We keep getting asked by schools, robot clubs and hobby builders for a bare four-track tank chassis that they can put their own electronics on. We'd build about 2,000 a year and sell through our dealers. They want a list price near 200 dollars, which leaves us about 90 to make one. They also don't want shelves full of spares, so keep the number of different parts down. A teacher has to be able to mend a broken track or swap a worn wheel with hand tools.

It has to carry 2 kg on top and do at least 0.25 m/s on the level with that load. It should climb a 10 degree ramp and turn on the spot for 10 seconds in any minute, on hard floor and on carpet. Keep 12 mm clear under the belly. It gets stored in trays measuring 550 x 350 x 100 mm inside, and children carry it, so stay under 2.2 kg without electronics. Users need a clear flat top of at least 250 x 160 mm that takes M3 screws, and somewhere to bring their wires through. It's for indoor use at 5 to 35 °C, with dust and carpet fluff but no water.

It runs from 12 V and has to work with our existing driver board. That has four channels, each good for 1 A continuous and 2 A peak, and its leads take keyed two-way plugs at 2.5 mm pitch. Pupils will jam a track and leave the program running, and that mustn't burn out a motor.

---

**What the motors have to do**

I take the chassis at 1.8 kg, so with the payload it weighs 3.8 kg, or 37 N. Rolling drag in a small linked track is perhaps a tenth of the weight, about 0.9 N a track. The 10 degree ramp adds 37 x sin 10° / 4 = 1.6 N.

Turning on the spot is harder, because the tracks scrub sideways. The ground runs lie on average 127 mm ahead of or behind the middle, and the tracks are 262 mm apart. With friction of 0.5 the scrub moment is 0.5 x 37 x 0.127 = 2.4 N m, which asks 4.5 N of each track. On carpet I double that.

A sprocket of 20 teeth at 8 mm pitch lays down 160 mm a turn, so the pull acts at 25.5 mm. Each motor then needs about 0.025 N m on the level, 0.065 on the ramp, 0.14 to spin on a hard floor and 0.25 on carpet.

A common 25 mm brushed gearmotor at 47:1 gives 120 rpm unloaded, 0.47 N m at stall and about 0.09 for continuous use. That is 0.32 m/s unloaded and 0.30 with the payload. The same motor geared for twice the speed would stall near 0.24 N m and could not turn on carpet. Stall current is 0.9 A, inside the driver's 1 A.

**Four corners, one kit of parts**

Each track becomes a module: a rail carrying a motor, a sprocket and three wheels. Two modules sit in line on each side under a flat deck, sprockets at the outer corners. A moulded tub could replace deck and rails, but a tool that size is hard to pay back at 2,000 a year. Laser-cut sheet needs no tool.

Deck and rails are 2 mm aluminium 5052, about 0.54 kg together. In 2 mm steel they would weigh 1.6 kg and break the mass limit. In 1 mm steel they would still be heavier and less than half as stiff. Front right and rear left take one hand of rail, the other corners the other. Both hands come from one blank, folded opposite ways.

The rail's web is 49 mm high, with two tabs folded at the top. The inner tab takes two M3 deck screws; the outer one is left free. In the worst case half the weight, 19 N, stands under the sprocket's outer teeth, 45.5 mm outside the rail and 57.5 mm from the deck screws. Across the tab's two holes that gives 19 x 57.5 / 28 mm³ = 39 MPa. The sprocket also stands 122.5 mm along from the tab's middle, which puts 19 x 122.5 / 30 = 78 N more on one screw and adds 78 x 12 / 14 mm³ = 67 MPa. Carpet that drags the track sideways as hard, 67 mm below the tab, adds 19 x 67 / 28 mm³ = 45 MPa. The sum is 151 MPa, against a yield near 190.

The deck is 302 x 204 mm. Its screw heads leave 182 mm clear between the rows. It has M3 clearance holes, 4 mm slots for odd patterns and three 14 mm cable holes.

**Drive without a second bearing**

I considered carrying the sprocket on its own bearings and driving it by a belt. That means extra parts at every corner, and the price won't carry it. The sprocket goes straight on the motor's shaft instead. The cost is a pull that acts about 30 mm outside the gearbox's output bush.

A turned brass coupling locks on the shaft's flat with a set screw. The shaft stops on the floor of the coupling's blind bore, which puts the sprocket in line with the wheels. The sprocket is two ABS mouldings pressed together on a square, so both rows of teeth stay in phase. One M4 screw draws its washer down on brass, so the plastic isn't squeezed.

**Track and wheels**

A moulded rubber belt would be quieter, but one tear scraps it and dealers must stock whole belts. I use nylon links with steel pins: 61 to a track, 244 to a chassis. One link mould makes 488,000 a year, which repays side slides for the pin holes. Inner teeth run in a row of windows and outer teeth between the link ends.

The wheels have no suspension; indoor floors and 3.8 kg don't justify it. Three 49 mm wheels at 54.5 mm pitch fill the run and leave only 5.5 mm between them. Each has a tyred outer wheel and a plain inner disc, and the links' guide horns run in the gap with 0.8 to 0.9 mm each side. Two shielded 624 bearings sit on a stainless stub axle. With 19 N on the tyre and 19 N of sideways drag at the floor, the 4 mm journal sees 19 x (26 + 30) / 6.2 mm³ = 172 MPa at its root. A stalled track's pull brings the idler's journal to 190, against a yield near 240.

Nylon swells and joints wear, so the track needs adjusting. A spring tensioner adds parts at each corner. I slide the innermost wheel's axle in a slot instead, 5 mm out and 3 mm in from where a new track is taut. Moving out takes up 10 mm of loop, more than one link. Two flats stop the axle turning, so one key from inside sets it. At 1.5 N m the M4 screw clamps with about 1.9 kN. Two faces at a friction of 0.1 hold 375 N, against 37 N from both runs at motor stall.

**Wires and jams**

Each motor's two leads run along the can under a tie, up the rail and through a clip to a keyed plug under the deck. The motors don't move, so no wire flexes. A resettable fuse in each red lead holds 0.3 A and trips at 0.6. With its 1.1 ohm in circuit a stalled motor draws 12 / 14.4 = 0.83 A, so a jam at full voltage trips it. At part throttle a jammed motor can draw less than 0.6 A and leave the fuse closed. That can be two thirds of the stall current for hours, in a motor rated for a fifth of its stall torque, and with the fuse alone it could burn out. So each black lead runs through a thermal cut-out, which the tie presses on the can and which opens at 70 °C, give or take 5. At 0.6 A the cold windings give off 0.6² x 13.3 = 4.8 W, and less as they heat up. I guess that they run 10 K above the can for each watt, which would make about 75 + 48 = 123 °C. The usual enamel stands 130, but a cold fuse trips above 0.6 A. The cut-out closes again as the can cools, and the track can then start by itself, so the power goes off, at a latching switch that the user must fit, before anyone clears a jam. Reversing at full speed draws about 1.6 A for an instant, inside the driver's 2 A.

**Putting it together and mending it**

The motor goes on the rail first, wired, then the coupling and sprocket. Wheels are built on their axles and screwed on from inside. The track is pinned flat, wrapped round and closed with one pin, and the idler is set. Four finished modules bolt under the deck and are aligned on a flat table.

The rail stops short of the idler's end of the loop, so a punch from inside reaches the points of the pins there. Any link can be brought round and changed. With the track open, a worn wheel leaves with its axle by one screw.

**Check against the brief**

- Tray: met, 476 x 307 x 73 mm over tracks and screw heads, in 550 x 350 x 100.
- Mass under 2.2 kg: estimated at 1.8 kg; to be weighed.
- 2 kg payload: not fully shown. The deck sees about 9 MPa at midspan (20 N x 290 mm / 4 over 168 mm³, between the tyres), the rail tab 151 of 190, the idler's journal 190 of 240. Still to be worked out are the deck at its screws, where it takes the tab's moments, and notches and fatigue in tab and journals; the tab may have to be wider. The links under the sprockets touch the floor too, so the motors' output shafts and bushes carry some of the weight; that is to be tested. With 19 N on the outer teeth and as much drag, a shaft sees 19 x (45 + 30) / 6.3 mm³ = 226 MPa. The motor's maker must confirm that shaft and bush stand it, or the sprocket needs an outer bearing.
- Speed: met by calculation, 0.30 m/s loaded against 0.25.
- Ramp: the motor has enough, 0.065 N m against 0.09 continuous. Grip of nylon on a smooth ramp is to be tested, and so are the output bushes as the leading sprockets meet the ramp.
- Turning for 10 s in a minute: to be tested. It exceeds the continuous rating, and on carpet the current is about 0.5 A, close to the fuse's trip. At 35 °C the cut-out must stay closed through it too. If either opens, its rating or the motor must change, and the jam test must be passed with the new part.
- Belly clearance: met, 15 mm under the rails and 16 under the motor ties, against 12.
- Clear top, M3 screws and wire holes: met, 302 x 182 mm between the screw heads, against 250 x 160.
- Driver and plugs: met, 0.83 A of 1 at stall, 1.6 A of 2 on reversal, keyed 2.5 mm plugs.
- Jam protection: to be tested. At full voltage the fuse trips; at part throttle, where the current may stay under the trip, the cut-out should hold the windings to about 123 °C by my estimate, too near the enamel's 130 to count on. Their rise above the can must be measured; the cut-out may have to open sooner. Both need the test at 5 and 35 °C, since the trip current moves with temperature.
- Dust: to be tested; the bearing shields are the only seals.
- Hand-tool repair and few spares: met. All four corners share everything except the hand of the rail.
- Cost: not costed; quotes must show before release that it stays within 90 dollars. The shared rail blank, direct drive, fixed wheels and single link mould serve it.

The weak spots are my own trades. The output bush carries an overhung sprocket, so tracks must be set without slack but not tight, and the chassis must not be dropped on its corners. Children carry it, so a drop has yet to be worked out; the corners may need bumpers. The idler slot leaves only about 2 mm of rail at its end, though the track pulls the axle away from there.

design.py (build123d, millimetres) builds the pieces and their assembly, and ends with product, the parts list, where each made piece names the folder of its shop programs. Its other words: bodies: what moves as one, the first standing still; joins: how the copies of a body hold; joints: a tree, each at 0 in the pose drawn; flexible: thin and springy; loops: pins that close a linkage; rolls: how it runs on the floor; cables: drawn only; order: each copy with the way it comes from, and how far; show: about six seconds of the product at work; along: threaded on before the wire is fixed; carries: the load of its use; yearly: how many are made in a year; spec: the ratings, loads, sizes and flows of such a product; drives: what moves each axis; tools: tool points with their payload. Part 1 of 2:

FILE: design.py
"""Four-track skid-steer robot chassis: one deck on four like track modules, each with its own gearmotor."""
import cmath
import math

from build123d import *


SHEET = 2  # deck and rails
WALL, ROOT_ROUND, DRAFT, FIT_DRAFT = 2, 0.7, 1, 0.6  # of the mouldings; the drafts in degrees
LEAD_IN = 0.4  # chamfer where one piece enters another
M3, M4, M3_CLEAR = 3, 4, 3.4

# Deck
DECK_L, DECK_W, DECK_TOP, DECK_CORNER, DECK_BLEND = 302, 204, 70, 8, 4
BOLT_XS, BOLT_Y = (71, 101), 94  # the screws that hold the rails
SPARE_PITCH = 12  # rows of spare holes inboard of those screws
END_X = 141  # corner holes and long slots
PORT_D, PORT_XS = 14, (-88.5, 0, 90.5)  # cable holes
MOUNT_HOLES = [(-128, 36.5), (-106, 14), (-71, 36.5), (-71, 14), (0, 16.5), (0, 57.5), (71, 17.5), (110, 17.5)]  # x, +-y
SLOT_W, LONG_SLOT, SHORT_SLOT, SHORT_SLOT_Y = 4, 116, 42, 55.5
CORNER_SLOT, CORNER_SLOT_AT = 30, (130, 81.5)

# Rail: x from the middle of the chassis, heights from the floor
RAIL_Y = 106  # outer face
RAIL_X0, RAIL_X1, RAIL_BOTTOM = 35, 230, 15
RAIL_TOP_R, RAIL_BOTTOM_R, BEND_R = 7, 15, 2
TAB_TOP = DECK_TOP - SHEET
WEB_TOP = TAB_TOP - SHEET - BEND_R
TAB_L, TAB_W, TAB_XS = 49, 16, (sum(BOLT_XS) / 2, 182)  # the deck sits on the inner tab, the outer one is spare
TAB_HOLE_PITCH = BOLT_XS[1] - BOLT_XS[0]
VENTS, VENT_X, VENT_PITCH, VENT_W, VENT_L, VENT_Z, VENT_HOLE_Z = 3, 178, 8, 3.2, 15, 30.5, 48
PILOT_D, AXLE_HOLE_D = 7.5, 4.3  # seats of the 25 mm gearmotor and the axles
# From where a new track is taut, the idler slides out by 10 mm of the loop (the nylon swells 3.4, a link is 8), and in by 6 to close the loop
IDLER_OUT, IDLER_IN, IDLER_SLOT_W, IDLER_SLOT_R = 5, 3, 6, 1.5
TENON_D, TENON_AF, TENON_H = 7.5, IDLER_SLOT_W - 0.2, SHEET - 0.5  # the idler axle's flats run in that slot, so it can't turn with its screw
IDLER_SLOT_L = IDLER_OUT + IDLER_IN + TENON_D

# Track link: its pin lies along y from the track's inner edge, the next pin at x = PITCH, the cleat toward +z
PITCH, LINKS, TRACK_W, TRACK_GAP = 8, 61, 45, 2.5  # TRACK_GAP: from the rail
KNUCKLE_R, PLATE_TOP, HINGE_GAP = 1.7, 0.2, 0.25
CLEAT_ROOT, CLEAT_TIP, CLEAT_TOP, CLEAT_RAMP = 2.6, 1.7, 4, 3.6
CLEAT_NICKS, NICK_W, NICK_DEPTH = (11.5, 22.5, 33), 1.2, 0.6
FINGERS = [(6.5, 3.6), (17.8, 3.6), (27.8, 5.6), (37.8, 3.6)]  # middle, and width at the tip
FINGER_FLARE, RIB_W, RIB_TOP = 1.2, 0.8, 1.4
PLATE_L = PITCH - KNUCKLE_R - HINGE_GAP
WINDOW_Y0, WINDOW_Y1, PLATE_END = 10.2, 14.2, 41.3  # the sprocket's teeth run in the window and beyond the plate
TOOTH_LEAD = 0.7  # bevel under the plate's edges, which brings a stray link in line with the teeth
HORN_YS, HORN_X = (FINGERS[1][0], FINGERS[2][0]), PITCH / 2  # guide horns between tyre and inner wheel
HORN_T, HORN_H, HORN_ROOT, HORN_TIP = 1.8, 4.5, 3.6, 1.4
PIN_D, PIN_L, PIN_BORE, PIN_GRIP = 1.5, 43, 1.7, 1.49  # free in the fingers, snug in the knuckles
FINGER_BORE_X = PITCH - (PIN_BORE - PIN_D) / 2  # short by the pin's play: a pulled track has the sprocket's pitch, and it is drawn pulled
PIN_Y0, PIN_HEAD_D, PIN_HEAD_H, PIN_HEAD_BORE = 1, 2.1, 0.6, 2.2  # the head stops in a sunk cone, which also leads the pin in
PIN_TIP_D, PIN_POINT, PIN_KNURL = 0.7, 1, 1.5  # the knurl, under the head, bites in the outer knuckle only

# Wheels and sprockets turn about their z, which counts outward from the rail's outer face
WHEEL_D, TYRE_Z0, TYRE_Z1, TYRE_EDGE = 49, 32, 45.5, 1.5
TYRE_GROOVE_D, TYRE_GROOVE_W, TYRE_GROOVE_DEPTH = 43.5, 1.6, 0.4  # the ring in its side wall
DISH_D, DISH_Z, DISH_DEPTH, DISH_LAND = 39.5, 45, 3.5, 0.6
CAP_D, CAP_H, CAP_HOLE = 15, 0.4, 8.2
STUDS, STUD_CIRCLE, STUD_D, STUD_H, STUD_ANGLE = 6, 12.6, 1.6, 0.7, 15
RIM_D, TYRE_LIP, TYRE_HOOK, CAP_TUBE = 43, 1.8, 0.8, 5
DISC_D = WHEEL_D - 0.1  # inner wheel: the tyre gives 0.05 under its 3 N, and both treads then bear
DISC_Z0, DISC_Z1, DISC_EDGE = 7, 18.5, 1  # its tread runs on the links' plate and first finger, and spans the window
HUB_D, HUB_BORE, HUB_GRIP, HUB_GLUE, HUB_STOP = 17, 11, 7, 0.2, 0.8
HUB_Z0, HUB_NOSE = 12.5, 2  # the nose stands beyond the outer bearing and keeps the cement from it
BEARING_BORE, BEARING_D, BEARING_W, INNER_RING_D = 4, 13, 5, 6.9  # ball bearing 624
SEAT_D, SEAT_L, SEAT_MOUTH = BEARING_D - 0.08, 3, BEARING_D + 0.2  # press fit for the 624's outer ring, behind a tapered mouth
SPACER_D, SPACER_BORE, SPACER_L = 6, 4.2, 8  # it goes on the journal, which centres it, before the outer bearing
SEAT_FLOAT = 0.3  # the hub's shoulders are so much closer than the spacer is long, so the nut never loads the balls
NUT_Z = HUB_Z0 + 2 * BEARING_W + SPACER_L
HUB_Z1 = NUT_Z + HUB_NOSE
AXLE_AF, COLLAR_D, COLLAR_L, JOURNAL_D = 8, 6.5, 1.5, 3.99  # the 624's bore slides on the journal
M4_CORE, M4_TAP, M4_DRILL, RELIEF_D, RELIEF_W = 3.3, 8.5, 9.6, 2.3, 1.2
AXLE_BODY, JOURNAL_END, AXLE_L = HUB_Z0 - COLLAR_L, NUT_Z - RELIEF_W, NUT_Z + 5.5
FLANGE_D, FLANGE_T, IDLER_BODY_D = 12, 6.5, 8  # idler axle: its flange bears on 44 mm2 of the rail, either side of the slot
HEX_LAND, HEX_CHAMFER = 0.3, 1  # the cone that takes the corners off a hexagon's ends

TEETH, SPOKES = 20, 10
PITCH_R = PITCH / 2 / math.sin(math.pi / TEETH)
TIP_R, ROOT_R, TOOTH_ROOT, TOOTH_TIP, TOOTH_ROUND, TOOTH_T = 27.5, 23.7, 4.1, 1.4, 0.6, 2.2
RING_Z = TRACK_GAP + PLATE_END + 0.6  # back of the outer teeth
INNER_RING_Z = TRACK_GAP + (WINDOW_Y0 + WINDOW_Y1 - TOOTH_T) / 2
RING_FACE = RING_Z + TOOTH_T
DRUM_R0, DRUM_R1, DRUM_Z0, DRUM_LIP = 18.2, 20.4, 42, 0.8
RIVET_R, RIVET_D, RIVET_H = 22, 1.2, 0.4
BOSS_D, BOSS_Z, BOSS_HOLE = 22, 42.5, 11
SPOKE_W, SPOKE_FOOT, SPOKE_SAG, SPOKE_SINK = 1.8, 34, 0.8, 0.3
TUBE_D, INNER_HUB_D, SLIP = 16.5, 16, 0.2
SPIGOT, SPIGOT_H, SPIGOT_R, SPIGOT_PRESS = 10, 6, 2, 0.08  # the square on which the sprocket's halves are pressed together
COUPLING_AF, COUPLING_Z0, HEX_Z0, HEX_Z1, SET_SCREW_Z = 11, 1, 4, 22, 7.5
NECK_D, NOSE_D, NOSE_BORE = 9, 7, 7.1  # the coupling's neck clears the motor's screws, its nose carries both halves
JOINT_Z = HEX_Z1 + 2.3  # where the sprocket's halves meet
SEAT_Z = JOINT_Z + SPIGOT_H + 2.7  # end of the nose: the centre screw draws its washer down on brass, not on plastic
WASHER_D, WASHER_BORE, WASHER_T = 9, 4.3, 0.8  # ISO 7089 M4
LARGE_WASHER_D, LARGE_WASHER_T = 12, 1  # ISO 7093 M4

# 25 mm spur gearmotor: its face on z = 0, the shaft toward +z
GEARBOX_D, GEARBOX_L, GEARBOX_SEAMS, CAN_D, CAN_L = 25, 21, (5.5, 15.5), 24.4, 30.8
MOTOR_L = GEARBOX_L + CAN_L
BUSH_D, BUSH_H, SHAFT_D, SHAFT_FLAT, SHAFT_L, FLAT_L, SHAFT_IN, SHAFT_TIP = 7, 2.5, 4, 3.5, 12.5, 8, 6, 0.3
MOTOR_BOLTS, MOTOR_TAP = 17, 6
COUPLING_BORE_L = SHAFT_L - SHEET - COUPLING_Z0  # the shaft stops on the flat floor of the blind bore, which sets the sprocket in line with the wheels
CAN_VENT_AT, CAN_VENT_L, CAN_VENT_W, CAN_VENT_ANGLE, CAP_HOLES = 30, 5, 1.6, 18, 13.5
REAR_BOSS_D, REAR_BOSS_H, TAG_PITCH, TAG_W, TAG_T, TAG_H, TAG_ANGLE = 6.4, 1.5, 18.1, 2.1, 0.3, 4.2, 110
CAP_SINK, REAR_BUSH_D, TAG_PAD_L, TAG_PAD_W = 0.3, 3.6, 3.6, 5

# Motor leads with their sleeves, cut-out, tie, clip, fuse and plug
LEAD_D, LEAD_BEND, LEAD_Z, LEAD_ANGLE = 1.6, 5, 57, 20  # they lie on the can so far above its axis, on the side toward the deck, then high on the rail
SLEEVE_D, SLEEVE_L = 2.8, 7  # heat-shrink over each tag and its joint
CUTOUT_L, CUTOUT_W, CUTOUT_T = 20, 7.5, 3.5  # thermal cut-out, flat on the can and in line with the black lead
RED_LEAD_AT = (12.5, 4.7)  # from the motor's axis, toward the cut-out and across: in the gap between can, cut-out and tie
TIE_AT, TIE_W, TIE_T, TIE_HEAD = 40, 2.5, 1, (3.6, 5, 4.7)  # cable tie round can, cut-out and red lead; TIE_AT: from the gearbox's face
CLIP_D, CLIP_W, CLIP_T, CLIP_REACH, CLIP_END, CLIP_HOLE = 3, 10, 1.2, 9.5, 14.5, 4.4  # nylon P-clip 3 mm: it squeezes the two leads by 0.2
FUSE_X, FUSE_L, FUSE_W, FUSE_T, FUSE_RIM = 111, 12, 8.4, 4, 1.3  # radial PTC fuse in its sleeve; the lead enters FUSE_RIM under its edge
PLUG_X, PLUG_PITCH, PLUG_L, PLUG_W, PLUG_T = 94, 2.5, 7.5, 7.3, 4.1  # JST XH, two ways

# Axes
IDLER_X, WHEEL_PITCH, SPROCKET_X = 46, 54.5, 208.5
WHEEL_XS = [IDLER_X + k * WHEEL_PITCH for k in range(3)]
WHEEL_Z = CLEAT_TOP + KNUCKLE_R + WHEEL_D / 2
WRAP_R = math.hypot(WHEEL_D / 2 + KNUCKLE_R, PITCH / 2)  # of the pins round the idler, on which each link lies by its middle
IDLER_Z = round(CLEAT_TOP + WRAP_R, 1)  # 0.3 above the road wheels, so that the links come round it without knocking on the floor
WHEEL_ZS = (IDLER_Z, WHEEL_Z, WHEEL_Z)
CREST_RISE = 0.05  # the top run bends over the outer wheel, where a link's pins stand so much higher than its middle
SPROCKET_Z = CLEAT_TOP + PITCH_R
IDLER_SLOT_X = IDLER_X + (IDLER_IN - IDLER_OUT) / 2
CLIP_X = sum(WHEEL_XS[1:]) / 2  # a key reaches the clip's screw between two wheels
LEAD_R, LEAD_RUN = (CAN_D + CUTOUT_T) / 2, -SHEET - CLIP_T - CLIP_D / 2  # middle of the black lead and its cut-out from the motor's axis, and of both leads from the rail's outer face

LOW = (Align.CENTER, Align.CENTER, Align.MIN)
HIGH = (Align.CENTER, Align.CENTER, Align.MAX)


def lean(height, angle=DRAFT):
    """How far a drafted wall moves over that height."""
    return height * math.tan(math.radians(angle))


def section(*points):
    """Half section of a round piece, from (radius, z) corners; a third number rounds that corner."""
    with BuildSketch(Plane.XZ) as half:
        Polygon(*[point[:2] for point in points], align=None)
        for r, z, radius in (point for point in points if len(point) == 3):
            fillet(half.vertices().sort_by_distance((r, z, 0))[0], radius)
    return half.sketch


# ---- Frame

def deck_holes():
    front = [(x, BOLT_Y - k * SPARE_PITCH) for x in BOLT_XS for k in range(2)]
    rear = [(-x, BOLT_Y - k * SPARE_PITCH) for x in BOLT_XS for k in range(4)]
    return [(x, s * y) for x, y in [*front, *rear, *MOUNT_HOLES, (END_X, BOLT_Y), (-END_X, BOLT_Y)] for s in (1, -1)]


def deck_slots():
    """x, y, overall length and angle of each slot."""
    x, y = CORNER_SLOT_AT
    return [*[(s * END_X, 0, LONG_SLOT, 90) for s in (1, -1)],
            *[(u, s * SHORT_SLOT_Y, SHORT_SLOT, 90) for u in BOLT_XS for s in (1, -1)],
            *[(e * x, s * y, CORNER_SLOT, -45 * e * s) for e in (1, -1) for s in (1, -1)]]


def make_deck():
    with BuildPart() as deck:
        with BuildSketch() as plan:
            Rectangle(DECK_L, DECK_W)
            chamfer(plan.vertices(), DECK_CORNER)
            fillet(plan.vertices(), DECK_BLEND)
            with Locations(*[(x, 0) for x in PORT_XS]):
                Circle(PORT_D / 2, mode=Mode.SUBTRACT)
            with Locations(*deck_holes()):
                Circle(M3_CLEAR / 2, mode=Mode.SUBTRACT)
            for x, y, length, angle in deck_slots():
                with Locations((x, y)):
                    SlotOverall(length, SLOT_W, rotation=angle, mode=Mode.SUBTRACT)
        extrude(amount=SHEET)
    return deck.part


def vent_xs():
    return [VENT_X + (k - (VENTS - 1) / 2) * VENT_PITCH for k in range(VENTS)]


def web_holes():
    """x, height and diameter of the round holes in a rail's web."""
    return [*[(x, WHEEL_Z, AXLE_HOLE_D) for x in WHEEL_XS[1:]], (CLIP_X, LEAD_Z - CLIP_REACH, AXLE_HOLE_D),
            *[(x, VENT_HOLE_Z, VENT_W) for x in vent_xs()],
            *[(SPROCKET_X + s * MOTOR_BOLTS / 2, SPROCKET_Z, M3_CLEAR) for s in (-1, 1)], (SPROCKET_X, SPROCKET_Z, PILOT_D)]


def make_rail_a():
    """Front right and rear left. The web's outer face lies on z = 0 with y up; the tabs point to -z."""
    with BuildPart() as rail:
        with BuildSketch() as web:
            with Locations((RAIL_X0, RAIL_BOTTOM)):
                Rectangle(RAIL_X1 - RAIL_X0, WEB_TOP - RAIL_BOTTOM, align=Align.MIN)
            fillet(web.vertices().group_by(Axis.Y)[0], RAIL_BOTTOM_R)
            fillet(web.vertices().group_by(Axis.Y)[-1], RAIL_TOP_R)
            for x, z, d in web_holes():
                with Locations((x, z)):
                    Circle(d / 2, mode=Mode.SUBTRACT)
            with Locations(*[(x, VENT_Z) for x in vent_xs()]):
                SlotOverall(VENT_L, VENT_W, rotation=90, mode=Mode.SUBTRACT)
            with Locations((IDLER_SLOT_X, IDLER_Z)):
                RectangleRounded(IDLER_SLOT_L, IDLER_SLOT_W, IDLER_SLOT_R, mode=Mode.SUBTRACT)
        extrude(amount=-SHEET)
        for x in TAB_XS:
            with BuildSketch(Plane.YZ.offset(x)):
                with BuildLine():
                    outer = CenterArc((WEB_TOP, -SHEET - BEND_R), SHEET + BEND_R, 0, 90)
                    inner = CenterArc((WEB_TOP, -SHEET - BEND_R), BEND_R, 0, 90)
                    Polyline(outer @ 0, (TAB_TOP, -TAB_W), (TAB_TOP - SHEET, -TAB_W), inner @ 0)
                    Line(outer @ 1, inner @ 1)
                make_face()
            extrude(amount=TAB_L / 2, both=True)
            with Locations(*[Location((x + s * TAB_HOLE_PITCH / 2, TAB_TOP, BOLT_Y - RAIL_Y), (-90, 0, 0)) for s in (1, -1)]):
                Hole(M3_CLEAR / 2, SHEET)
    return rail.part


def make_rail_b():
    """Rear right and front left: the same blank, bent the other way."""
    other_hand = make_rail_a()
    with BuildPart() as rail:
        add(other_hand)
        mirror(about=Plane.YZ, mode=Mode.REPLACE)
    return rail.part


# ---- Track

def head_seat():
    """The room for the pin's head in the outer knuckle."""
    r, apex = PIN_HEAD_BORE / 2, PIN_Y0 + PIN_L - PIN_HEAD_H - PIN_D / 2
    with BuildPart() as seat:
        with BuildSketch():
            Polygon((0, apex), (r, apex + r), (r, TRACK_W), (0, TRACK_W), align=None)
        revolve(axis=Axis.Y)
    return seat.part


def make_track_link():
    r, room = KNUCKLE_R, KNUCKLE_R + HINGE_GAP
    with BuildPart() as link:
        with BuildSketch(Plane.XZ):  # cleat
            Polygon((-CLEAT_ROOT / 2, 0), (CLEAT_ROOT / 2, 0), (CLEAT_TIP / 2, CLEAT_TOP), (-CLEAT_TIP / 2, CLEAT_TOP), align=None)
        extrude(amount=-TRACK_W)
        with BuildSketch(Plane.YZ) as side:  # its rounded shoulders and its nicks
            Polygon((0, 0), (TRACK_W, 0), (TRACK_W, r + HINGE_GAP), (TRACK_W - CLEAT_RAMP, CLEAT_TOP), (CLEAT_RAMP / 2, CLEAT_TOP), (0, CLEAT_TOP - CLEAT_RAMP / 3), align=None)
            fillet(side.vertices().group_by(Axis.Y)[-1], CLEAT_RAMP)
            with Locations(*[(y, CLEAT_TOP) for y in CLEAT_NICKS]):
                Rectangle(NICK_W, 2 * NICK_DEPTH, mode=Mode.SUBTRACT)
        extrude(amount=CLEAT_ROOT, both=True, mode=Mode.INTERSECT)
        with BuildSketch(Plane.XZ):  # knuckles
            Circle(r)
        extrude(amount=-TRACK_W)
        with BuildSketch(Plane.YZ) as plate:  # plate, either side of the window
            for y0, y1 in ((0, WINDOW_Y0), (WINDOW_Y1, PLATE_END)):
                with Locations((y0, -r)):
                    Rectangle(y1 - y0, r + PLATE_TOP, align=Align.MIN)
            chamfer(plate.vertices().group_by(Axis.Y)[0].sort_by(Axis.X)[1:], TOOTH_LEAD)
        extrude(amount=PLATE_L)
        with BuildSketch(Plane.XY.offset(PLATE_TOP)):  # a rib round each finger
            for y, w in FINGERS:
                for half, end, mode in ((w / 2, PLATE_L, Mode.ADD), (w / 2 - RIB_W, PLATE_L - RIB_W, Mode.SUBTRACT)):
                    Polygon((0, y - half - FINGER_FLARE), (end, y - half), (end, y + half), (0, y + half + FINGER_FLARE), align=None, mode=mode)
        extrude(amount=RIB_TOP - PLATE_TOP)
        for y, w in FINGERS:
            with BuildSketch(Plane.XZ.offset(-y)):  # finger
                with Locations((PITCH, 0)):
                    Circle(r)
                with Locations((PLATE_L, -r)):
                    Rectangle(room, r + RIB_TOP, align=Align.MIN)
            extrude(amount=w / 2, both=True)
            with Locations((0, y, room)):  # pocket for the finger of the link behind
                Box(2 * room, w + 2 * HINGE_GAP, 2 * room, align=HIGH, mode=Mode.SUBTRACT)
        for y in HORN_YS:
            with BuildSketch(Plane.XY.offset(-r)), Locations((HORN_X, y)):
                Rectangle(HORN_ROOT, HORN_T)
            with BuildSketch(Plane.XY.offset(-r - HORN_H)), Locations((HORN_X, y)):
                Rectangle(HORN_TIP, HORN_T - 2 * lean(HORN_H, 3 * DRAFT))
            loft(ruled=True)
        with BuildSketch(Plane.XZ):  # pin bores
            Circle(PIN_GRIP / 2)
            with Locations((FINGER_BORE_X, 0)):
                Circle(PIN_BORE / 2)
        extrude(amount=-TRACK_W, mode=Mode.SUBTRACT)
        add(head_seat(), mode=Mode.SUBTRACT)
    return link.part


def pin_profile():
    """Radius and z, from the point to the head."""
    r, head, neck = PIN_D / 2, PIN_HEAD_D / 2, PIN_L - PIN_HEAD_H
    return [(0, 0), (PIN_TIP_D / 2, 0), (r, PIN_POINT), (r, neck), (head, neck + head - r), (head, PIN_L), (0, PIN_L)]


def make_track_pin():
    """Any pin opens the loop: a push on its point frees the knurl, and it is drawn out by its head."""
    # The rolled knurl is drawn plain
    with BuildPart() as pin:
        revolve(section(*pin_profile()))
    return pin.part


# ---- Sprocket

def toothed_ring(bore_r):
    """The links' knuckles seat between the teeth."""
    foot = ROOT_R - 0.3
    with BuildSketch() as tooth:
        Polygon((foot, -TOOTH_ROOT / 2), (TIP_R, -TOOTH_TIP / 2), (TIP_R, TOOTH_TIP / 2), (foot, TOOTH_ROOT / 2), align=None)
        fillet(tooth.vertices().group_by(Axis.X)[-1], TOOTH_ROUND)
    with BuildSketch() as ring:
        Circle(ROOT_R)
        with PolarLocations(0, TEETH):
            add(tooth.sketch)
        Circle(bore_r, mode=Mode.SUBTRACT)
    return ring.sketch


def spoke_ends():
    """Radius and z of the two ends of an outer spoke's curved front, each sunk into hub or rim."""
    return (BOSS_D / 2 - SPOKE_SINK, BOSS_Z - SPOKE_SINK), (DRUM_R0 + SPOKE_SINK, RING_FACE)


def make_outer_sprocket():
    tube, back, (low, high) = TUBE_D / 2, BOSS_Z - WALL, spoke_ends()
    with BuildPart() as wheel:
        with BuildSketch(Plane.XZ):  # the dish that the spokes are cut from
            with BuildLine():
                SagittaArc(low, high, -SPOKE_SAG)
                Polyline(high, (high[0], DRUM_Z0), (tube - 1, SPOKE_FOOT), (tube - 1, low[1]), low)
            make_face()
        revolve()
        with BuildSketch(Plane.XY.offset(RING_FACE)):
            with PolarLocations((DRUM_R0 + tube) / 2, SPOKES, start_angle=90):
                Rectangle(DRUM_R0 - tube + 2 * WALL, SPOKE_W)
        extrude(amount=SPOKE_FOOT - RING_FACE, taper=DRAFT, mode=Mode.INTERSECT)
        revolve(section((NOSE_BORE / 2 + lean(SEAT_Z - JOINT_Z, FIT_DRAFT), JOINT_Z), (tube - lean(back - JOINT_Z), JOINT_Z), (tube, back, ROOT_ROUND), (BOSS_D / 2 - lean(WALL), back), (BOSS_D / 2, BOSS_Z),
                        (BOSS_HOLE / 2, BOSS_Z), (BOSS_HOLE / 2 - lean(BOSS_Z - SEAT_Z), SEAT_Z, ROOT_ROUND), (NOSE_BORE / 2, SEAT_Z)))  # hub
        revolve(section((DRUM_R0 + lean(RING_FACE - DRUM_Z0), DRUM_Z0), (DRUM_R1, DRUM_Z0), (DRUM_R1, RING_FACE), (DRUM_R1 - DRUM_LIP / 2, RING_FACE + DRUM_LIP),
                        (DRUM_R0 + DRUM_LIP / 2, RING_FACE + DRUM_LIP), (DRUM_R0, RING_FACE + DRUM_LIP / 2)))  # rim
        extrude(Plane.XY.offset(RING_Z) * toothed_ring(DRUM_R1 - 1), amount=TOOTH_T)
        with Locations((0, 0, RING_FACE)), PolarLocations(RIVET_R, TEETH):
            Cone(RIVET_D / 2, RIVET_D / 2 - RIVET_H / 2, RIVET_H, align=LOW)
        with BuildSketch(Plane.XY.offset(JOINT_Z)):  # square socket: both rows of teeth are in phase whichever way it goes on
            RectangleRounded(SPIGOT - SPIGOT_PRESS, SPIGOT - SPIGOT_PRESS, SPIGOT_R - SPIGOT_PRESS / 2)
        extrude(amount=SPIGOT_H, taper=FIT_DRAFT, mode=Mode.SUBTRACT)
        chamfer(wheel.faces().sort_by(Axis.Z)[0].inner_wires()[0].edges(), LEAD_IN)
    return wheel.part


def make_inner_sprocket():
    face, tube, rib_top = INNER_RING_Z + TOOTH_T, INNER_HUB_D / 2, JOINT_Z - WALL
    with BuildPart() as wheel:
        with BuildSketch(Plane.XY.offset(INNER_RING_Z)):  # spokes, which rise to the hub as ribs
            with PolarLocations((DRUM_R0 + tube) / 2, SPOKES, start_angle=90):
                Rectangle(DRUM_R0 - tube + WALL, SPOKE_W)
        extrude(amount=JOINT_Z - INNER_RING_Z, taper=DRAFT)
        revolve(section((0, INNER_RING_Z), (ROOT_R, INNER_RING_Z), (DRUM_R0 + SPOKE_SINK, face), (tube - 1, rib_top), (0, rib_top)), mode=Mode.INTERSECT)
        extrude(Plane.XY.offset(INNER_RING_Z) * toothed_ring(DRUM_R0), amount=TOOTH_T)
        revolve(section((0, INNER_RING_Z), (tube, INNER_RING_Z), (tube - lean(JOINT_Z - INNER_RING_Z), JOINT_Z), (0, JOINT_Z)))  # hub
        with BuildSketch(Plane.XY.offset(JOINT_Z)):  # spigot
            RectangleRounded(SPIGOT, SPIGOT, SPIGOT_R)
        extrude(amount=SPIGOT_H, taper=FIT_DRAFT)
        chamfer(wheel.faces().sort_by(Axis.Z)[-1].edges(), LEAD_IN)
        with BuildSketch(Plane.XY.offset(HEX_Z1)):  # socket for the coupling's hexagon
            RegularPolygon((COUPLING_AF + SLIP) / 2, 6, major_radius=False)
        extrude(amount=INNER_RING_Z - HEX_Z1, taper=-DRAFT / 2, mode=Mode.SUBTRACT)
        chamfer(wheel.faces().sort_by(Axis.Z)[0].inner_wires().sort_by_distance((0, 0, INNER_RING_Z))[0].edges(), LEAD_IN)
        bore, top = NOSE_BORE / 2, JOINT_Z + SPIGOT_H
        revolve(section((0, HEX_Z1), (bore + LEAD_IN, HEX_Z1), (bore, HEX_Z1 + LEAD_IN), (bore + lean(top - HEX_Z1, FIT_DRAFT), top), (0, top)), mode=Mode.SUBTRACT)  # for the nose
    return wheel.part


def m4_hole(mouth, way=1):
    """Half section of a blind M4 hole that begins at that z."""
    r, core, lead = M4 / 2, M4_CORE / 2, LEAD_IN / 2
    corners = [(0, 0), (r + lead, 0), (r, lead), (r, M4_TAP), (core, M4_TAP), (core, M4_DRILL), (0, M4_DRILL + lean(core, 31))]
    return section(*[(u, mouth + way * depth) for u, depth in corners])


def coupling_ends():
    """Radius and z of the neck and of the nose, each from its face to the hexagon."""
    r, c = COUPLING_AF / 2 - HEX_LAND, HEX_CHAMFER + HEX_LAND
    return [[(d / 2 - HEX_LAND, face), (d / 2, face + way * HEX_LAND), (d / 2, shoulder), (r, shoulder), (r + c, shoulder + way * c)]
            for d, face, shoulder, way in ((NECK_D, COUPLING_Z0, HEX_Z0, 1), (NOSE_D, SEAT_Z, HEX_Z1, -1))]


def make_coupling():
    """Its blind bore takes the 4 mm D-shaft of the 25 mm gearmotor; its nose is tapped M4."""
    (neck, nose), bore, floor, corner = coupling_ends(), SHAFT_D / 2, COUPLING_Z0 + COUPLING_BORE_L, SHAFT_TIP / 3
    with BuildPart() as coupling:
        with BuildSketch(Plane.XY.offset(COUPLING_Z0)):
            RegularPolygon(COUPLING_AF / 2, 6, major_radius=False)
        extrude(amount=SEAT_Z - COUPLING_Z0)
        revolve(section((0, COUPLING_Z0), *neck, *nose[::-1], (0, SEAT_Z)), mode=Mode.INTERSECT)
        revolve(section((0, COUPLING_Z0), (bore + LEAD_IN, COUPLING_Z0), (bore, COUPLING_Z0 + LEAD_IN), (bore, floor - 2 * corner), (bore - corner, floor - corner),
                        (bore - corner, floor), (0, floor)), mode=Mode.SUBTRACT)
        revolve(m4_hole(SEAT_Z, -1), mode=Mode.SUBTRACT)
        with Locations(Location((0, COUPLING_AF / 2, SET_SCREW_Z), (-90, 0, 0))):
            Hole(M3 / 2, COUPLING_AF / 2)
    return coupling.part


# ---- Road wheel

def make_road_wheel():
    dish, rim, cap, hole, socket = DISH_D / 2, RIM_D / 2, CAP_D / 2, CAP_HOLE / 2, (HUB_D + HUB_GLUE) / 2
    z0, z1, low, mouth = TYRE_Z0 + TYRE_LIP, TYRE_Z1 - TYRE_LIP, DISH_Z - DISH_DEPTH, HUB_Z1 - HUB_GRIP
    inside, boss, stop, sleeve = dish - 1, socket + WALL, socket - HUB_STOP, hole + 0.7 * WALL

    def under(r):
        """The back of the dish."""
        return low - WALL + DISH_DEPTH * (r - cap) / (dish - cap)

    with BuildPart() as wheel:
        revolve(section(
            (hole, low + CAP_H), (cap - CAP_H / 2, low + CAP_H), (cap, low), (dish - DISH_LAND, DISH_Z), (dish, DISH_Z),  # face
            (dish, z1), (rim - lean(z1 - z0), z1), (rim, z0), (inside + lean(z1 - z0), z0), (inside, under(inside), ROOT_ROUND),  # rim
            (boss, under(boss), ROOT_ROUND), (boss - lean(low - mouth), mouth), (socket + LEAD_IN, mouth),  # socket for the hub
            (socket + lean(HUB_GRIP - LEAD_IN), mouth + LEAD_IN), (socket, HUB_Z1), (stop, HUB_Z1), (stop - lean(low - HUB_Z1), low - WALL, ROOT_ROUND),
            (sleeve + lean(CAP_TUBE), low - WALL, ROOT_ROUND), (sleeve, low - CAP_TUBE), (hole - lean(CAP_TUBE + CAP_H), low - CAP_TUBE)))  # the hole over the nut
        with Locations((0, 0, low + CAP_H)), PolarLocations(STUD_CIRCLE / 2, STUDS, start_angle=STUD_ANGLE):
            Cone(STUD_D / 2, STUD_D / 2 - STUD_H / 4, STUD_H, align=LOW)
    return wheel.part


def make_tyre():
    """It is moulded over the road wheel, so it leaves the mould at the size at which it runs; its two lips lock it on the rim."""
    r, dish, rim, z0, z1 = WHEEL_D / 2, DISH_D / 2, RIM_D / 2, TYRE_Z0 + TYRE_LIP, TYRE_Z1 - TYRE_LIP
    groove = TYRE_GROOVE_W ** 2 / 8 / TYRE_GROOVE_DEPTH + TYRE_GROOVE_DEPTH / 2  # the radius of its arc
    with BuildPart() as tyre:
        revolve(section((rim - TYRE_HOOK, TYRE_Z0), (r, TYRE_Z0, TYRE_EDGE), (r, TYRE_Z1, TYRE_EDGE), (dish + TYRE_Z1 - DISH_Z, TYRE_Z1), (dish, DISH_Z),
                        (dish, z1), (rim - lean(z1 - z0), z1), (rim, z0), (rim - TYRE_HOOK - lean(TYRE_LIP), z0)))
        with Locations((0, 0, TYRE_Z1 + groove - TYRE_GROOVE_DEPTH)):
            Torus(TYRE_GROOVE_D / 2, groove, mode=Mode.SUBTRACT)
    return tyre.part


def make_inner_wheel():
    """The inner disc and the hub. Each bearing is shut in between a shoulder of the hub and the axle's collar or nut."""
    r, hub, seat, mouth, bore = DISC_D / 2, HUB_D / 2, SEAT_D / 2, SEAT_MOUTH / 2, HUB_BORE / 2
    web, inner, outer = DISC_Z1 - WALL, HUB_Z0 + BEARING_W, NUT_Z - BEARING_W - SEAT_FLOAT
    with BuildPart() as wheel:
        revolve(section(
            (hub, HUB_Z0), (hub + lean(DISC_Z1 - HUB_Z0), web, ROOT_ROUND), (r - WALL - lean(web - DISC_Z0), web, ROOT_ROUND), (r - WALL, DISC_Z0),  # disc
            (r, DISC_Z0), (r - lean(DISC_Z1 - DISC_Z0, FIT_DRAFT), DISC_Z1, DISC_EDGE), (hub + lean(HUB_Z1 - DISC_Z1), DISC_Z1, ROOT_ROUND),
            (hub + lean(LEAD_IN), HUB_Z1 - LEAD_IN), (hub - LEAD_IN, HUB_Z1),  # hub
            (mouth + LEAD_IN, HUB_Z1), (mouth, HUB_Z1 - LEAD_IN), (seat, outer + SEAT_FLOAT + SEAT_L), (seat, outer), (bore, outer),  # outer seat
            (bore + lean(SPACER_L), inner), (seat, inner), (seat, inner - SEAT_L), (mouth, HUB_Z0 + LEAD_IN), (mouth + LEAD_IN, HUB_Z0)))  # inner seat
    return wheel.part


def stud_profile():
    """Radius and z of the end that both axles share, from the tip of the M3 stud to the foot of the collar."""
    stud, journal, collar = M3 / 2, JOURNAL_D / 2, COLLAR_D / 2
    return [(stud - LEAD_IN, AXLE_L), (stud, AXLE_L - LEAD_IN), (stud, JOURNAL_END), (journal, JOURNAL_END - journal + stud),
            (journal, HUB_Z0), (collar, HUB_Z0), (collar, AXLE_BODY)]


def thread_relief():
    return section((RELIEF_D / 2, JOURNAL_END), (M3, JOURNAL_END), (M3, NUT_Z), (RELIEF_D / 2, NUT_Z))


def axle_profile():
    r = AXLE_AF / 2 - HEX_LAND
    return [*stud_profile(), (r, AXLE_BODY), (r + HEX_CHAMFER, AXLE_BODY - HEX_CHAMFER)]


def make_axle():
    r = AXLE_AF / 2 - HEX_LAND
    with BuildPart() as axle:
        with BuildSketch():
            RegularPolygon(AXLE_AF / 2, 6, major_radius=False)
        extrude(amount=AXLE_L)
        revolve(section((0, 0), (0, AXLE_L), *axle_profile(), (r + HEX_CHAMFER, HEX_CHAMFER), (r, 0)), mode=Mode.INTERSECT)
        revolve(thread_relief(), mode=Mode.SUBTRACT)
        revolve(m4_hole(0), mode=Mode.SUBTRACT)
    return axle.part


def idler_axle_ends():
    """Radius and z of the stud's end and of the tenon's, each from its face to the rim of the flange."""
    body, flange, tenon, c = IDLER_BODY_D / 2, FLANGE_D / 2, TENON_D / 2, HEX_LAND
    return ([*stud_profile(), (body - c, AXLE_BODY), (body, AXLE_BODY - c), (body, FLANGE_T), (flange - c, FLANGE_T), (flange, FLANGE_T - c)],
            [(tenon - c, -TENON_H), (tenon, c - TENON_H), (tenon, 0), (flange, 0)])


def make_idler_axle():
    """It is slid along the rail's slot until the track has no slack, and clamped there from inside with one key."""
    stud, root = idler_axle_ends()
    with BuildPart() as axle:
        revolve(section((0, -TENON_H), (0, AXLE_L), *stud, *root[::-1]))
        revolve(thread_relief(), mode=Mode.SUBTRACT)
        revolve(m4_hole(-TENON_H), mode=Mode.SUBTRACT)
        with GridLocations(0, 2 * TENON_AF, 1, 2):  # flats
            Box(FLANGE_D, TENON_AF, TENON_H, align=HIGH, mode=Mode.SUBTRACT)
    return axle.part


def ring(outside, bore, length):
    with BuildPart() as sleeve:
        Cylinder(outside / 2, length, align=LOW)
        Cylinder(bore / 2, length, align=LOW, mode=Mode.SUBTRACT)
    return sleeve.part


def make_bearing_spacer():
    return ring(SPACER_D, SPACER_BORE, SPACER_L)


# ---- Bought parts

def make_bearing_inner_ring():
    return ring(INNER_RING_D, BEARING_BORE, BEARING_W)


def make_bearing_outer_ring():
    """With its balls and shields."""
    with BuildPart() as outer:
        Cylinder(BEARING_D / 2, BEARING_W, align=LOW)
        chamfer(outer.edges().filter_by(GeomType.CIRCLE), 0.2)
        Hole(INNER_RING_D / 2 + 0.2)
    return outer.part


def make_washer():
    return ring(WASHER_D, WASHER_BORE, WASHER_T)


def make_idler_washer():
    return ring(LARGE_WASHER_D, WASHER_BORE, LARGE_WASHER_T)


def make_gearmotor():
    with BuildPart() as motor:
        Cylinder(CAN_D / 2, MOTOR_L, align=HIGH)
        with Locations((0, 0, -MOTOR_L)):  # end cap, sunk in the can, and the rear bearing's boss
            Cylinder(CAN_D / 2 - 0.7, CAP_SINK, align=LOW, mode=Mode.SUBTRACT)
            with Locations((0, 0, -REAR_BOSS_H)):
                Cylinder(REAR_BOSS_D / 2, 2 * REAR_BOSS_H, align=LOW)
            fillet(motor.edges().sort_by(Axis.Z)[0], 0.8)
            with Locations((0, 0, -REAR_BOSS_H)):
                Cylinder(REAR_BUSH_D / 2, CAP_SINK, align=LOW, mode=Mode.SUBTRACT)
            with PolarLocations(TAG_PITCH / 2, 2, start_angle=TAG_ANGLE):  # the insulators that the tags stand in
                Box(TAG_PAD_L, TAG_PAD_W, CAP_SINK, align=LOW)
            with GridLocations(CAP_HOLES, 0, 2, 1):
                Cylinder(0.8, 2, align=LOW, mode=Mode.SUBTRACT)
        with Locations((0, 0, -MOTOR_L - TAG_H)), PolarLocations(TAG_PITCH / 2, 2, start_angle=TAG_ANGLE):  # solder tags
            Box(TAG_W, TAG_T, TAG_H + 1, align=LOW)
        with Locations((0, 0, -CAN_VENT_AT)), PolarLocations(CAN_D / 2, 2, start_angle=90 - CAN_VENT_ANGLE, angular_range=4 * CAN_VENT_ANGLE):
            Box(2, CAN_VENT_W, CAN_VENT_L, mode=Mode.SUBTRACT)
        with Locations((0, 0, -MOTOR_L)), PolarLocations(CAN_D / 2, 2, start_angle=TAG_ANGLE):  # where the can is staked over its cap
            Box(1, 3, 3, align=LOW, mode=Mode.SUBTRACT)
        Cylinder(GEARBOX_D / 2, GEARBOX_L, align=HIGH)
        for z in (*GEARBOX_SEAMS, GEARBOX_L + 0.2):  # seams of the gearbox's plates and sleeve
            revolve(section((CAN_D / 2 - 0.2, -z - 0.2), (GEARBOX_D, -z - 0.2), (GEARBOX_D, 0.2 - z), (CAN_D / 2 - 0.2, 0.2 - z)), mode=Mode.SUBTRACT)
        Cylinder(BUSH_D / 2, BUSH_H, align=LOW)
        Cylinder(SHAFT_D / 2 + 0.01, 2 * SHAFT_IN, mode=Mode.SUBTRACT)
        with GridLocations(MOTOR_BOLTS, 0, 2, 1):
            Hole(M3 / 2, MOTOR_TAP)
        with GridLocations(0, MOTOR_BOLTS, 1, 2):  # the gearbox's own sunk screws
            Hole(2.3, 0.5)
    return motor.part


def make_gearmotor_shaft():
    with BuildPart() as shaft:
        with Locations((0, 0, -SHAFT_IN)):
            Cylinder(SHAFT_D / 2 - 0.01, SHAFT_L + SHAFT_IN, align=LOW)
        chamfer(shaft.edges().sort_by(Axis.Z)[-1], SHAFT_TIP)
        with Locations((0, SHAFT_FLAT, SHAFT_L)):
            Box(SHAFT_D, SHAFT_D, FLAT_L, align=HIGH, mode=Mode.SUBTRACT)
    return shaft.part


def make_cap_screw(d, length):
    """ISO 4762."""
    head, key = {M3: (5.5, 2.5), M4: (7, 3)}[d]
    with BuildPart() as screw:
        Cylinder(head / 2, d, align=LOW)
        Cylinder(d / 2, length, align=HIGH)
        chamfer(screw.edges().filter_by(GeomType.CIRCLE).sort_by(Axis.Z)[::3], d / 10)
        with BuildSketch(Plane.XY.offset(d)):
            RegularPolygon(key / 2, 6, major_radius=False)
        extrude(amount=-0.55 * d, mode=Mode.SUBTRACT)
    return screw.part


def make_motor_screw():
    """ISO 7045 M3 x 6."""
    with BuildPart() as screw:
        Cylinder(2.8, 2.4, align=LOW)
        fillet(screw.edges().sort_by(Axis.Z)[-1], 1.3)
        Cylinder(M3 / 2, 6, align=HIGH)
        with BuildSketch(Plane.XY.offset(2.4)):
            Rectangle(3, 0.7)
            Rectangle(0.7, 3)
        extrude(amount=-1.5, mode=Mode.SUBTRACT)
    return screw.part


def make_set_screw():
    """ISO 4026 M3 x 4."""
    with BuildPart() as screw:
        Cylinder(M3 / 2, 4, align=HIGH)
        chamfer(screw.edges().sort_by(Axis.Z)[0], 0.35)
        with BuildSketch():
            RegularPolygon(0.75, 6, major_radius=False)
        extrude(amount=-1.5, mode=Mode.SUBTRACT)
    return screw.part


def make_locknut(d):
    """ISO 10511."""
    flats, body, height = {M3: (5.5, 2.4, 4), M4: (7, 3.2, 5)}[d]
    with BuildPart() as nut:
        with BuildSketch():
            RegularPolygon(flats / 2, 6, major_radius=False)
        extrude(amount=body)
        Cylinder(0.47 * flats, height, align=LOW)
        chamfer(nut.edges().sort_by(Axis.Z)[-1], 0.4)
        Hole(d / 2)
    return nut.part


def make_tag_sleeve():
    """Shrunk on: the tag enters at z = 0, the lead leaves toward -z."""
    with BuildPart() as sleeve:
        Cylinder(SLEEVE_D / 2, SLEEVE_L, align=HIGH)
        Hole(LEAD_D / 2)
        Box(TAG_W, TAG_T, TAG_H, align=HIGH, mode=Mode.SUBTRACT)
    return sleeve.part


def make_lead_tie():
    """Drawn tight round the can, with the cut-out and its head at +x; the red lead lies under the strap beside the cut-out."""
    corner = complex(CAN_D / 2 + CUTOUT_T, CUTOUT_W / 2)
    touch = cmath.rect(CAN_D / 2, cmath.phase(corner) + math.acos(CAN_D / 2 / abs(corner)))  # the strap runs straight from the cut-out to the can
    with BuildSketch() as bundle:
        Circle(CAN_D / 2)
        Polygon((0, 0), *[(p.real, p.imag) for p in (touch.conjugate(), corner.conjugate(), corner, touch)], align=None)
    with BuildPart() as tie:
        with BuildSketch():
            offset(bundle.sketch, TIE_T)
            add(bundle.sketch, mode=Mode.SUBTRACT)
        extrude(amount=TIE_W / 2, both=True)
        with Locations((CAN_D / 2 + CUTOUT_T + TIE_HEAD[0] / 2, 0)):
            Box(*TIE_HEAD)
    return tie.part


def make_lead_fuse():
    """The red lead runs along z, and is soldered to one leg at each end."""
    with BuildPart() as fuse:
        with BuildSketch(), Locations((FUSE_W / 2 - FUSE_RIM, 0)):
            RectangleRounded(FUSE_W, FUSE_T, FUSE_RIM)
        extrude(amount=FUSE_L / 2, both=True)
        with Locations(Plane.XY.offset(FUSE_L / 2), Plane.YX.offset(FUSE_L / 2)):
            Hole(LEAD_D / 2 + 0.1, 2)
    return fuse.part


def make_thermal_cutout():
    """Its side at -x lies on the can. The black lead runs along z, and is soldered to one leg at each end."""
    with BuildPart() as cutout:
        Box(CUTOUT_T, CUTOUT_W, CUTOUT_L)
        with Locations(Plane.XY.offset(CUTOUT_L / 2), Plane.YX.offset(CUTOUT_L / 2)):
            Hole(LEAD_D / 2 + 0.1, 2)
    return cutout.part


def make_lead_clip():
    """P-clip, drawn shut: it lies on z = 0, the leads run along y, the screw is at +x."""
    r = CLIP_D / 2 + CLIP_T
    with BuildPart() as clip:
        with BuildSketch(Plane.XZ):
            Rectangle(CLIP_END, 2 * CLIP_T, align=Align.MIN)
            with Locations((0, r)):
                Circle(r)
                Circle(CLIP_D / 2, mode=Mode.SUBTRACT)
        extrude(amount=CLIP_W / 2, both=True)
        fillet(clip.edges().filter_by(Axis.Z).group_by(Axis.X)[-1], 0.4 * CLIP_W)
        with Locations((CLIP_REACH, 0)):
            Hole(CLIP_HOLE / 2)
    return clip.part


def make_lead_plug():
    """Two-way crimp housing: the leads enter at z = 0, pin 1 at +x; two ribs on one face key it."""
    with BuildPart() as plug:
        Box(PLUG_W - 1.6, PLUG_T, PLUG_L, align=LOW)
        Box(PLUG_W, PLUG_T, 1, align=LOW)
        with Locations((0, PLUG_T / 2, 0)), GridLocations(PLUG_PITCH + 1, 0, 2, 1):
            Box(0.8, 1.6, PLUG_L - 1, align=LOW)
        with GridLocations(PLUG_PITCH, 0, 2, 1):
            Cylinder(LEAD_D / 2 + 0.1, 2, align=LOW, mode=Mode.SUBTRACT)
            with Locations((0, 0, PLUG_L)):
                Box(0.9, 0.9, 4, align=HIGH, mode=Mode.SUBTRACT)
    return plug.part


# ---- Places

def track_point(s):
    """The way of the track's pins as x + i height, s from the sprocket's outermost point: back over the wheels, round the idler, along the floor."""
    sprocket, idler, r = complex(SPROCKET_X, SPROCKET_Z), complex(IDLER_X, IDLER_Z), WHEEL_D / 2 + KNUCKLE_R
    top, bottom, crest = sprocket + 1j * PITCH_R, sprocket - 1j * PITCH_R, complex(WHEEL_XS[-1], WHEEL_Z + r + CREST_RISE)
    onto, off = idler + 1j * WRAP_R, idler - 1j * WRAP_R
    legs = [(bottom, top, sprocket), (top, crest, None), (crest, onto, None), (onto, off, idler), (off, bottom, None)]  # from, to, centre of an arc
    lengths = [abs(b - a) if c is None else abs(a - c) * (cmath.phase((b - c) / (a - c)) % math.tau) for a, b, c in legs]
    s = (s + lengths[0] / 2) % sum(lengths)
    for (a, b, c), length in zip(legs, lengths):
        if s <= length:
            return a + (b - a) * s / length if c is None else c + (a - c) * cmath.exp(1j * s / abs(a - c))
        s -= length


def track_pins(end, turn=0):
    """Pin centres of one module in the frame of its side, with the sprocket turned so far anticlockwise. The first two are seated in the sprocket."""
    seats = [end * math.radians(turn + k * 180 / TEETH) for k in (-1, 1)]
    pins, s = [complex(SPROCKET_X, SPROCKET_Z) + cmath.rect(PITCH_R, seat) for seat in seats], PITCH_R * seats[1]
    while len(pins) < LINKS:
        s += end * PITCH
        for _ in range(3):
            s += end * (PITCH - abs(track_point(s) - pins[-1]))
        pins.append(track_point(s))
    return [complex(end * p.real, p.imag) for p in pins]


def link_ways(pins):
    return [q - p for p, q in zip(pins, pins[1:] + pins[:1])]


def track_links(end):
    """Seen from outside, the links' fingers point anticlockwise."""
    pins = track_pins(end)
    return [Plane((p.real, p.imag, TRACK_GAP), (d.real, d.imag, 0), (d.imag, -d.real, 0)).location for p, d in zip(pins, link_ways(pins))]


def track_bends(end, turn):
    """How far each link has turned on the one before it, and the first on the sprocket."""
    turned = [cmath.rect(1, math.radians(turn)), *[now / drawn for now, drawn in zip(link_ways(track_pins(end, turn)), link_ways(track_pins(end)))]]
    return [round(math.degrees(cmath.phase(b / a)), 3) for a, b in zip(turned, turned[1:])]

# Each side has a frame on its rails' outer faces: y up, z outward. The left side is the right one turned half round.
RIGHT = Plane.XZ.offset(RAIL_Y).location
LEFT = Rot(0, 0, 180) * RIGHT
MODULES = {"front right": (RIGHT, 1), "rear right": (RIGHT, -1), "rear left": (LEFT, 1), "front left": (LEFT, -1)}
MOTORS = [side * Pos(end * SPROCKET_X, SPROCKET_Z) for side, end in MODULES.values()]
AXLES = [side * Pos(end * x, z) for side, end in MODULES.values() for x, z in zip(WHEEL_XS, WHEEL_ZS)]
IDLERS = AXLES[::len(WHEEL_XS)]
FIXED_AXLES = [at for w, at in enumerate(AXLES) if w % len(WHEEL_XS)]
TRACKS = [side * at for side, end in MODULES.values() for at in track_links(end)]
BOLTS = [side * Location((end * x, DECK_TOP, BOLT_Y - RAIL_Y), (-90, 0, 0)) for side, end in MODULES.values() for x in BOLT_XS]
CLIPS = [side * Plane((end * CLIP_X, LEAD_Z, -SHEET), (0, -1, 0), (0, 0, -1)).location for side, end in MODULES.values()]
PLUGS = [side * Plane((end * PLUG_X, LEAD_Z, LEAD_RUN - 1), (0, -1, 0), (-end, 0, 0)).location for side, end in MODULES.values()]
FUSES = [at * Pos(PLUG_PITCH / 2, 0, PLUG_X - FUSE_X) for at in PLUGS]
TIES = [at * Pos(0, 0, -SHEET - TIE_AT) * Rot(0, 0, 90 + end * (90 - LEAD_ANGLE)) for at, (side, end) in zip(MOTORS, MODULES.values())]
CUTOUTS = [at * Pos(LEAD_R, 0) for at in TIES]
TAGS = [at * Rot(0, 0, TAG_ANGLE) * Pos(s * TAG_PITCH / 2, 0, -SHEET - MOTOR_L) for at in MOTORS for s in (-1, 1)]  # plus, then minus
BEARING_ZS = (HUB_Z0, NUT_Z - BEARING_W)
FLIP = Rot(180, 0, 0)

if __name__ == "__main__":
    rail_a, rail_b, link, pin = make_rail_a(), make_rail_b(), make_track_link(), make_track_pin()
    motor, shaft, motor_screw, clip, plug = make_gearmotor(), make_gearmotor_shaft(), make_motor_screw(), make_lead_clip(), make_lead_plug()
    coupling, set_screw, inner_sprocket, outer_sprocket = make_coupling(), make_set_screw(), make_inner_sprocket(), make_outer_sprocket()
    axle, spacer, inner_ring, outer_ring = make_axle(), make_bearing_spacer(), make_bearing_inner_ring(), make_bearing_outer_ring()
    inner_wheel, road_wheel, tyre = make_inner_wheel(), make_road_wheel(), make_tyre()
    idler_axle, idler_washer, sleeve, tie, fuse = make_idler_axle(), make_idler_washer(), make_tag_sleeve(), make_lead_tie(), make_lead_fuse()
    cutout = make_thermal_cutout()
    m3x10, m4x8, m4x12 = make_cap_screw(M3, 10), make_cap_screw(M4, 8), make_cap_screw(M4, 12)
    washer, m3_nut, m4_nut = make_washer(), make_locknut(M3), make_locknut(M4)
    assembly = Compound(children=[
        Pos(0, 0, TAB_TOP) * make_deck(),  # Deck-1
        *[side * rail_a for side in (RIGHT, LEFT)],  # Rail A
        *[side * rail_b for side in (RIGHT, LEFT)],  # Rail B
        *[at * m3x10 for at in BOLTS],  # Deck screw
        *[at * Pos(0, 0, -2 * SHEET) * FLIP * m3_nut for at in BOLTS],  # Deck nut
        *[at * Pos(0, 0, -SHEET) * motor for at in MOTORS],  # Gearmotor
        *[at * Pos(0, 0, -SHEET) * shaft for at in MOTORS],  # Gearmotor shaft
        *[at * Pos(s * MOTOR_BOLTS / 2, 0) * motor_screw for at in MOTORS for s in (1, -1)],  # Motor screw
        *[at * coupling for at in MOTORS],  # Coupling
        *[at * Location((0, COUPLING_AF / 2, SET_SCREW_Z), (-90, 0, 0)) * set_screw for at in MOTORS],  # Set screw
        *[at * inner_sprocket for at in MOTORS],  # Inner sprocket
        *[at * outer_sprocket for at in MOTORS],  # Outer sprocket
        *[at * Pos(0, 0, SEAT_Z) * washer for at in MOTORS],  # Sprocket washer
        *[at * Pos(0, 0, SEAT_Z + WASHER_T) * m4x8 for at in MOTORS],  # Sprocket screw
        *[at * axle for at in FIXED_AXLES],  # Axle
        *[at * idler_axle for at in IDLERS],  # Idler axle
        *[at * Pos(0, 0, -SHEET) * FLIP * idler_washer for at in IDLERS],  # Idler washer
        *[at * Pos(0, 0, -SHEET - LARGE_WASHER_T * (at in IDLERS)) * FLIP * m4x8 for at in AXLES],  # Axle screw
        *[at * Pos(0, 0, z) * inner_ring for at in AXLES for z in BEARING_ZS],  # Bearing inner ring
        *[at * Pos(0, 0, z) * outer_ring for at in AXLES for z in BEARING_ZS],  # Bearing outer ring
        *[at * Pos(0, 0, HUB_Z0 + BEARING_W) * spacer for at in AXLES],  # Bearing spacer
        *[at * Pos(0, 0, NUT_Z) * m3_nut for at in AXLES],  # Axle nut
        *[at * inner_wheel for at in AXLES],  # Inner wheel
        *[at * road_wheel for at in AXLES],  # Road wheel
        *[at * tyre for at in AXLES],  # Tyre
        *[at * link for at in TRACKS],  # Track link
        *[at * Location((0, PIN_Y0, 0), (-90, 0, 0)) * pin for at in TRACKS],  # Track pin
        *[at * sleeve for at in TAGS],  # Tag sleeve
        *[at * tie for at in TIES],  # Lead tie
        *[at * cutout for at in CUTOUTS],  # Thermal cutout
        *[at * fuse for at in FUSES],  # Lead fuse
        *[at * clip for at in CLIPS],  # Lead clip
        *[at * Pos(CLIP_REACH, 0, -SHEET) * FLIP * m4x12 for at in CLIPS],  # Clip screw
        *[at * Pos(CLIP_REACH, 0, 2 * CLIP_T) * washer for at in CLIPS],  # Clip washer
        *[at * Pos(CLIP_REACH, 0, 2 * CLIP_T + WASHER_T) * m4_nut for at in CLIPS],  # Clip nut
        *[at * plug for at in PLUGS],  # Lead plug
    ])


# ---- Product

def copies(piece, unit, each=1):
    """Names of the copies of a piece that belong to one module or wheel, counted from 0."""
    return [f"{piece}-{unit * each + k + 1}" for k in range(each)]


def way(frame, *direction):
    return tuple((frame * Pos(*direction)).position - frame.position)


def put(names, direction, travel):
    return {"put": names, "from": direction, "travel": travel}


def hinge(name, at):
    return {"name": name, "type": "hinge", "on": "frame", "moves": name, "at": tuple(at.position), "axis": (0, 1, 0)}


def wheel_steps(w, out, inward):
    """One road wheel, built on its axle: the journal is through the inner bearing before spacer and outer bearing go on it."""
    inner, outer = zip(copies("Bearing inner ring", w, 2), copies("Bearing outer ring", w, 2))
    m, k = divmod(w, len(WHEEL_XS))
    axle = [copies("Axle", m, 2)[k - 1]] if k else copies("Idler axle", m)
    return [{"put": copies("Inner wheel", w)}, put(list(inner), inward, 14), put(axle, inward, 32), put(copies("Bearing spacer", w), out, 20), put(list(outer), out, 12),
            put(copies("Axle nut", w), out, 8),
            {"group": f"tyred wheel {w + 1}", "steps": [{"put": copies("Road wheel", w)}, {"put": copies("Tyre", w), "in_place": "poured"}]}, put([f"@tyred wheel {w + 1}"], out, 14)]


def track_steps(m, side, end):
    places, links, pins = TRACKS[m * LINKS:(m + 1) * LINKS], copies("Track link", m, LINKS), copies("Track pin", m, LINKS)
    bight = [k for k in range(LINKS) if abs(places[k].position.X) < IDLER_X + 2 * PITCH]
    strip = [k % LINKS for k in range(bight[-1] + 1, bight[0] + LINKS)]

    def laid(run):
        return [*[put([links[k]], way(places[k], 0, 0, 1), 10) for k in run], put([pins[k] for k in run[1:]], way(side, 0, 0, 1), TRACK_W + 1)]

    return [*laid(strip), {"group": f"bight {m + 1}", "steps": laid(bight)}, put([f"@bight {m + 1}"], way(side, -end, 0, 0), WHEEL_D),
            put([pins[strip[0]], pins[bight[0]]], way(side, 0, 0, 1), TRACK_W + 1)]


def module_steps(m, side, end):
    out, inward = way(side, 0, 0, 1), way(side, 0, 0, -1)
    steps = [{"put": copies("Rail A" if end > 0 else "Rail B", m // 2)},
             put(copies("Gearmotor", m) + copies("Gearmotor shaft", m), inward, 16), put(copies("Motor screw", m, 2), out, 8),
             put(copies("Tag sleeve", m, 2), inward, 6), put(copies("Thermal cutout", m), way(TIES[m], 1, 0, 0), 10), {"put": copies("Lead tie", m), "in_place": "tied"},
             put(copies("Clip screw", m), out, 14), put(copies("Lead clip", m), inward, 12), put(copies("Clip washer", m), inward, 10), put(copies("Clip nut", m), inward, 10),
             put(copies("Lead fuse", m) + copies("Lead plug", m), inward, 10),
             put(copies("Coupling", m), out, 12), put(copies("Set screw", m), way(MOTORS[m], 0, 1, 0), 6),
             {"group": f"sprocket {m + 1}", "steps": [{"put": copies("Inner sprocket", m)}, put(copies("Outer sprocket", m), out, 8)]}, put([f"@sprocket {m + 1}"], out, 22),
             put(copies("Sprocket washer", m), out, 16), put(copies("Sprocket screw", m), out, 24)]
    for w in range(3 * m, 3 * m + 3):
        steps += [{"group": f"wheel {w + 1}", "steps": wheel_steps(w, out, inward)}, put([f"@wheel {w + 1}"], out, 10),
                  *[put(copies("Idler washer", m), inward, 4)] * (w == 3 * m), put(copies("Axle screw", w), inward, 10)]
    return steps + track_steps(m, side, end)


def leads(m, side, end):
    """From the tags round to the sheltered side of the can, under the tie, up the rail and through the clip. Red goes from the plus tag through the fuse to pin 1, black from the minus tag through the cut-out to pin 2."""
    def point(frame, place, direction):
        return ["frame", tuple((frame * Pos(*place)).position), way(frame, *direction)]

    def to_clip(tag, lane):
        """The way as far as the cut-out's rear, and on from its front. lane: -1 red, the lower of the two, 1 black, the upper."""
        can = (side.inverse() * TIES[m] * (Pos(LEAD_R, 0) if lane > 0 else Pos(RED_LEAD_AT[0], end * RED_LEAD_AT[1]))).position
        up, along = (0, 1, 0), (-end, 0, 0)
        start = (side.inverse() * tag).position
        across, back = Vector(can.X - start.X, can.Y - start.Y).normalized(), start.Z - SLEEVE_L
        turns = [(start + across * LEAD_BEND), (can - across * LEAD_BEND)][:1 + (math.hypot(can.X - start.X, can.Y - start.Y) > 2.5 * LEAD_BEND)]
        rise, height = end * (SPROCKET_X - LEAD_R - LEAD_D + lane * LEAD_D / 2), LEAD_Z + lane * (CLIP_D - LEAD_D) / 2
        on_can = [point(side, (can.X, can.Y, z), (0, 0, 1)) for z in (back, can.Z - CUTOUT_L / 2, can.Z + CUTOUT_L / 2, LEAD_RUN - 2 * LEAD_BEND)]
        return ([point(tag, (0, 0, -TAG_H), (0, 0, -1)), point(tag, (0, 0, -SLEEVE_L), (0, 0, -1)), *[point(side, (p.X, p.Y, back - LEAD_BEND), across) for p in turns], *on_can[:2]],
                [*on_can[2:], point(side, (rise, can.Y + 2 * LEAD_BEND, LEAD_RUN), up), point(side, (rise - end * 2 * LEAD_BEND, height, LEAD_RUN), along),
                 *[point(side, (end * (CLIP_X + s * CLIP_W / 2), height, LEAD_RUN), along) for s in (1, -1)]])

    onward, (plus, minus) = (0, 0, 1), TAGS[2 * m:2 * m + 2]
    fuse_in, fuse_out = [point(FUSES[m], (0, 0, s * FUSE_L / 2), onward) for s in (-1, 1)]
    pin_1, pin_2 = [point(PLUGS[m], (s * PLUG_PITCH / 2, 0, 0), onward) for s in (1, -1)]
    (red, red_on), (black, black_on) = to_clip(plus, -1), to_clip(minus, 1)
    runs = [("red", [*red, *red_on, fuse_in]), ("red", [fuse_out, pin_1]),
            ("black", black), ("black", [*black_on, point(FUSES[m], (-PLUG_PITCH, 0, -FUSE_L / 2), onward), pin_2])]
    return [{"d": LEAD_D, "finish": f"{colour} plastic", "through": through} for colour, through in runs]


MOTOR = "gear motor 25 mm, brushed, 12 V, 120 rpm, 47:1, 0.47 N m and 0.9 A at stall"
PLATE = {"material": "aluminium 5052-H32", "finish": "aluminium"}
BRIGHT = {"finish": "stainless steel"}
PAYLOAD_KG = 2
WHEELS = [f"{name} {wheel}" for name in MODULES for wheel in ("idler", "middle wheel", "outer wheel")]
TRAVEL = TEETH * PITCH / 360  # of the track, for a degree of the sprocket
IDLER_RATIO = TEETH * math.asin(PITCH / 2 / WRAP_R) / math.pi  # turns for one of the sprocket: the links wrap the idler,
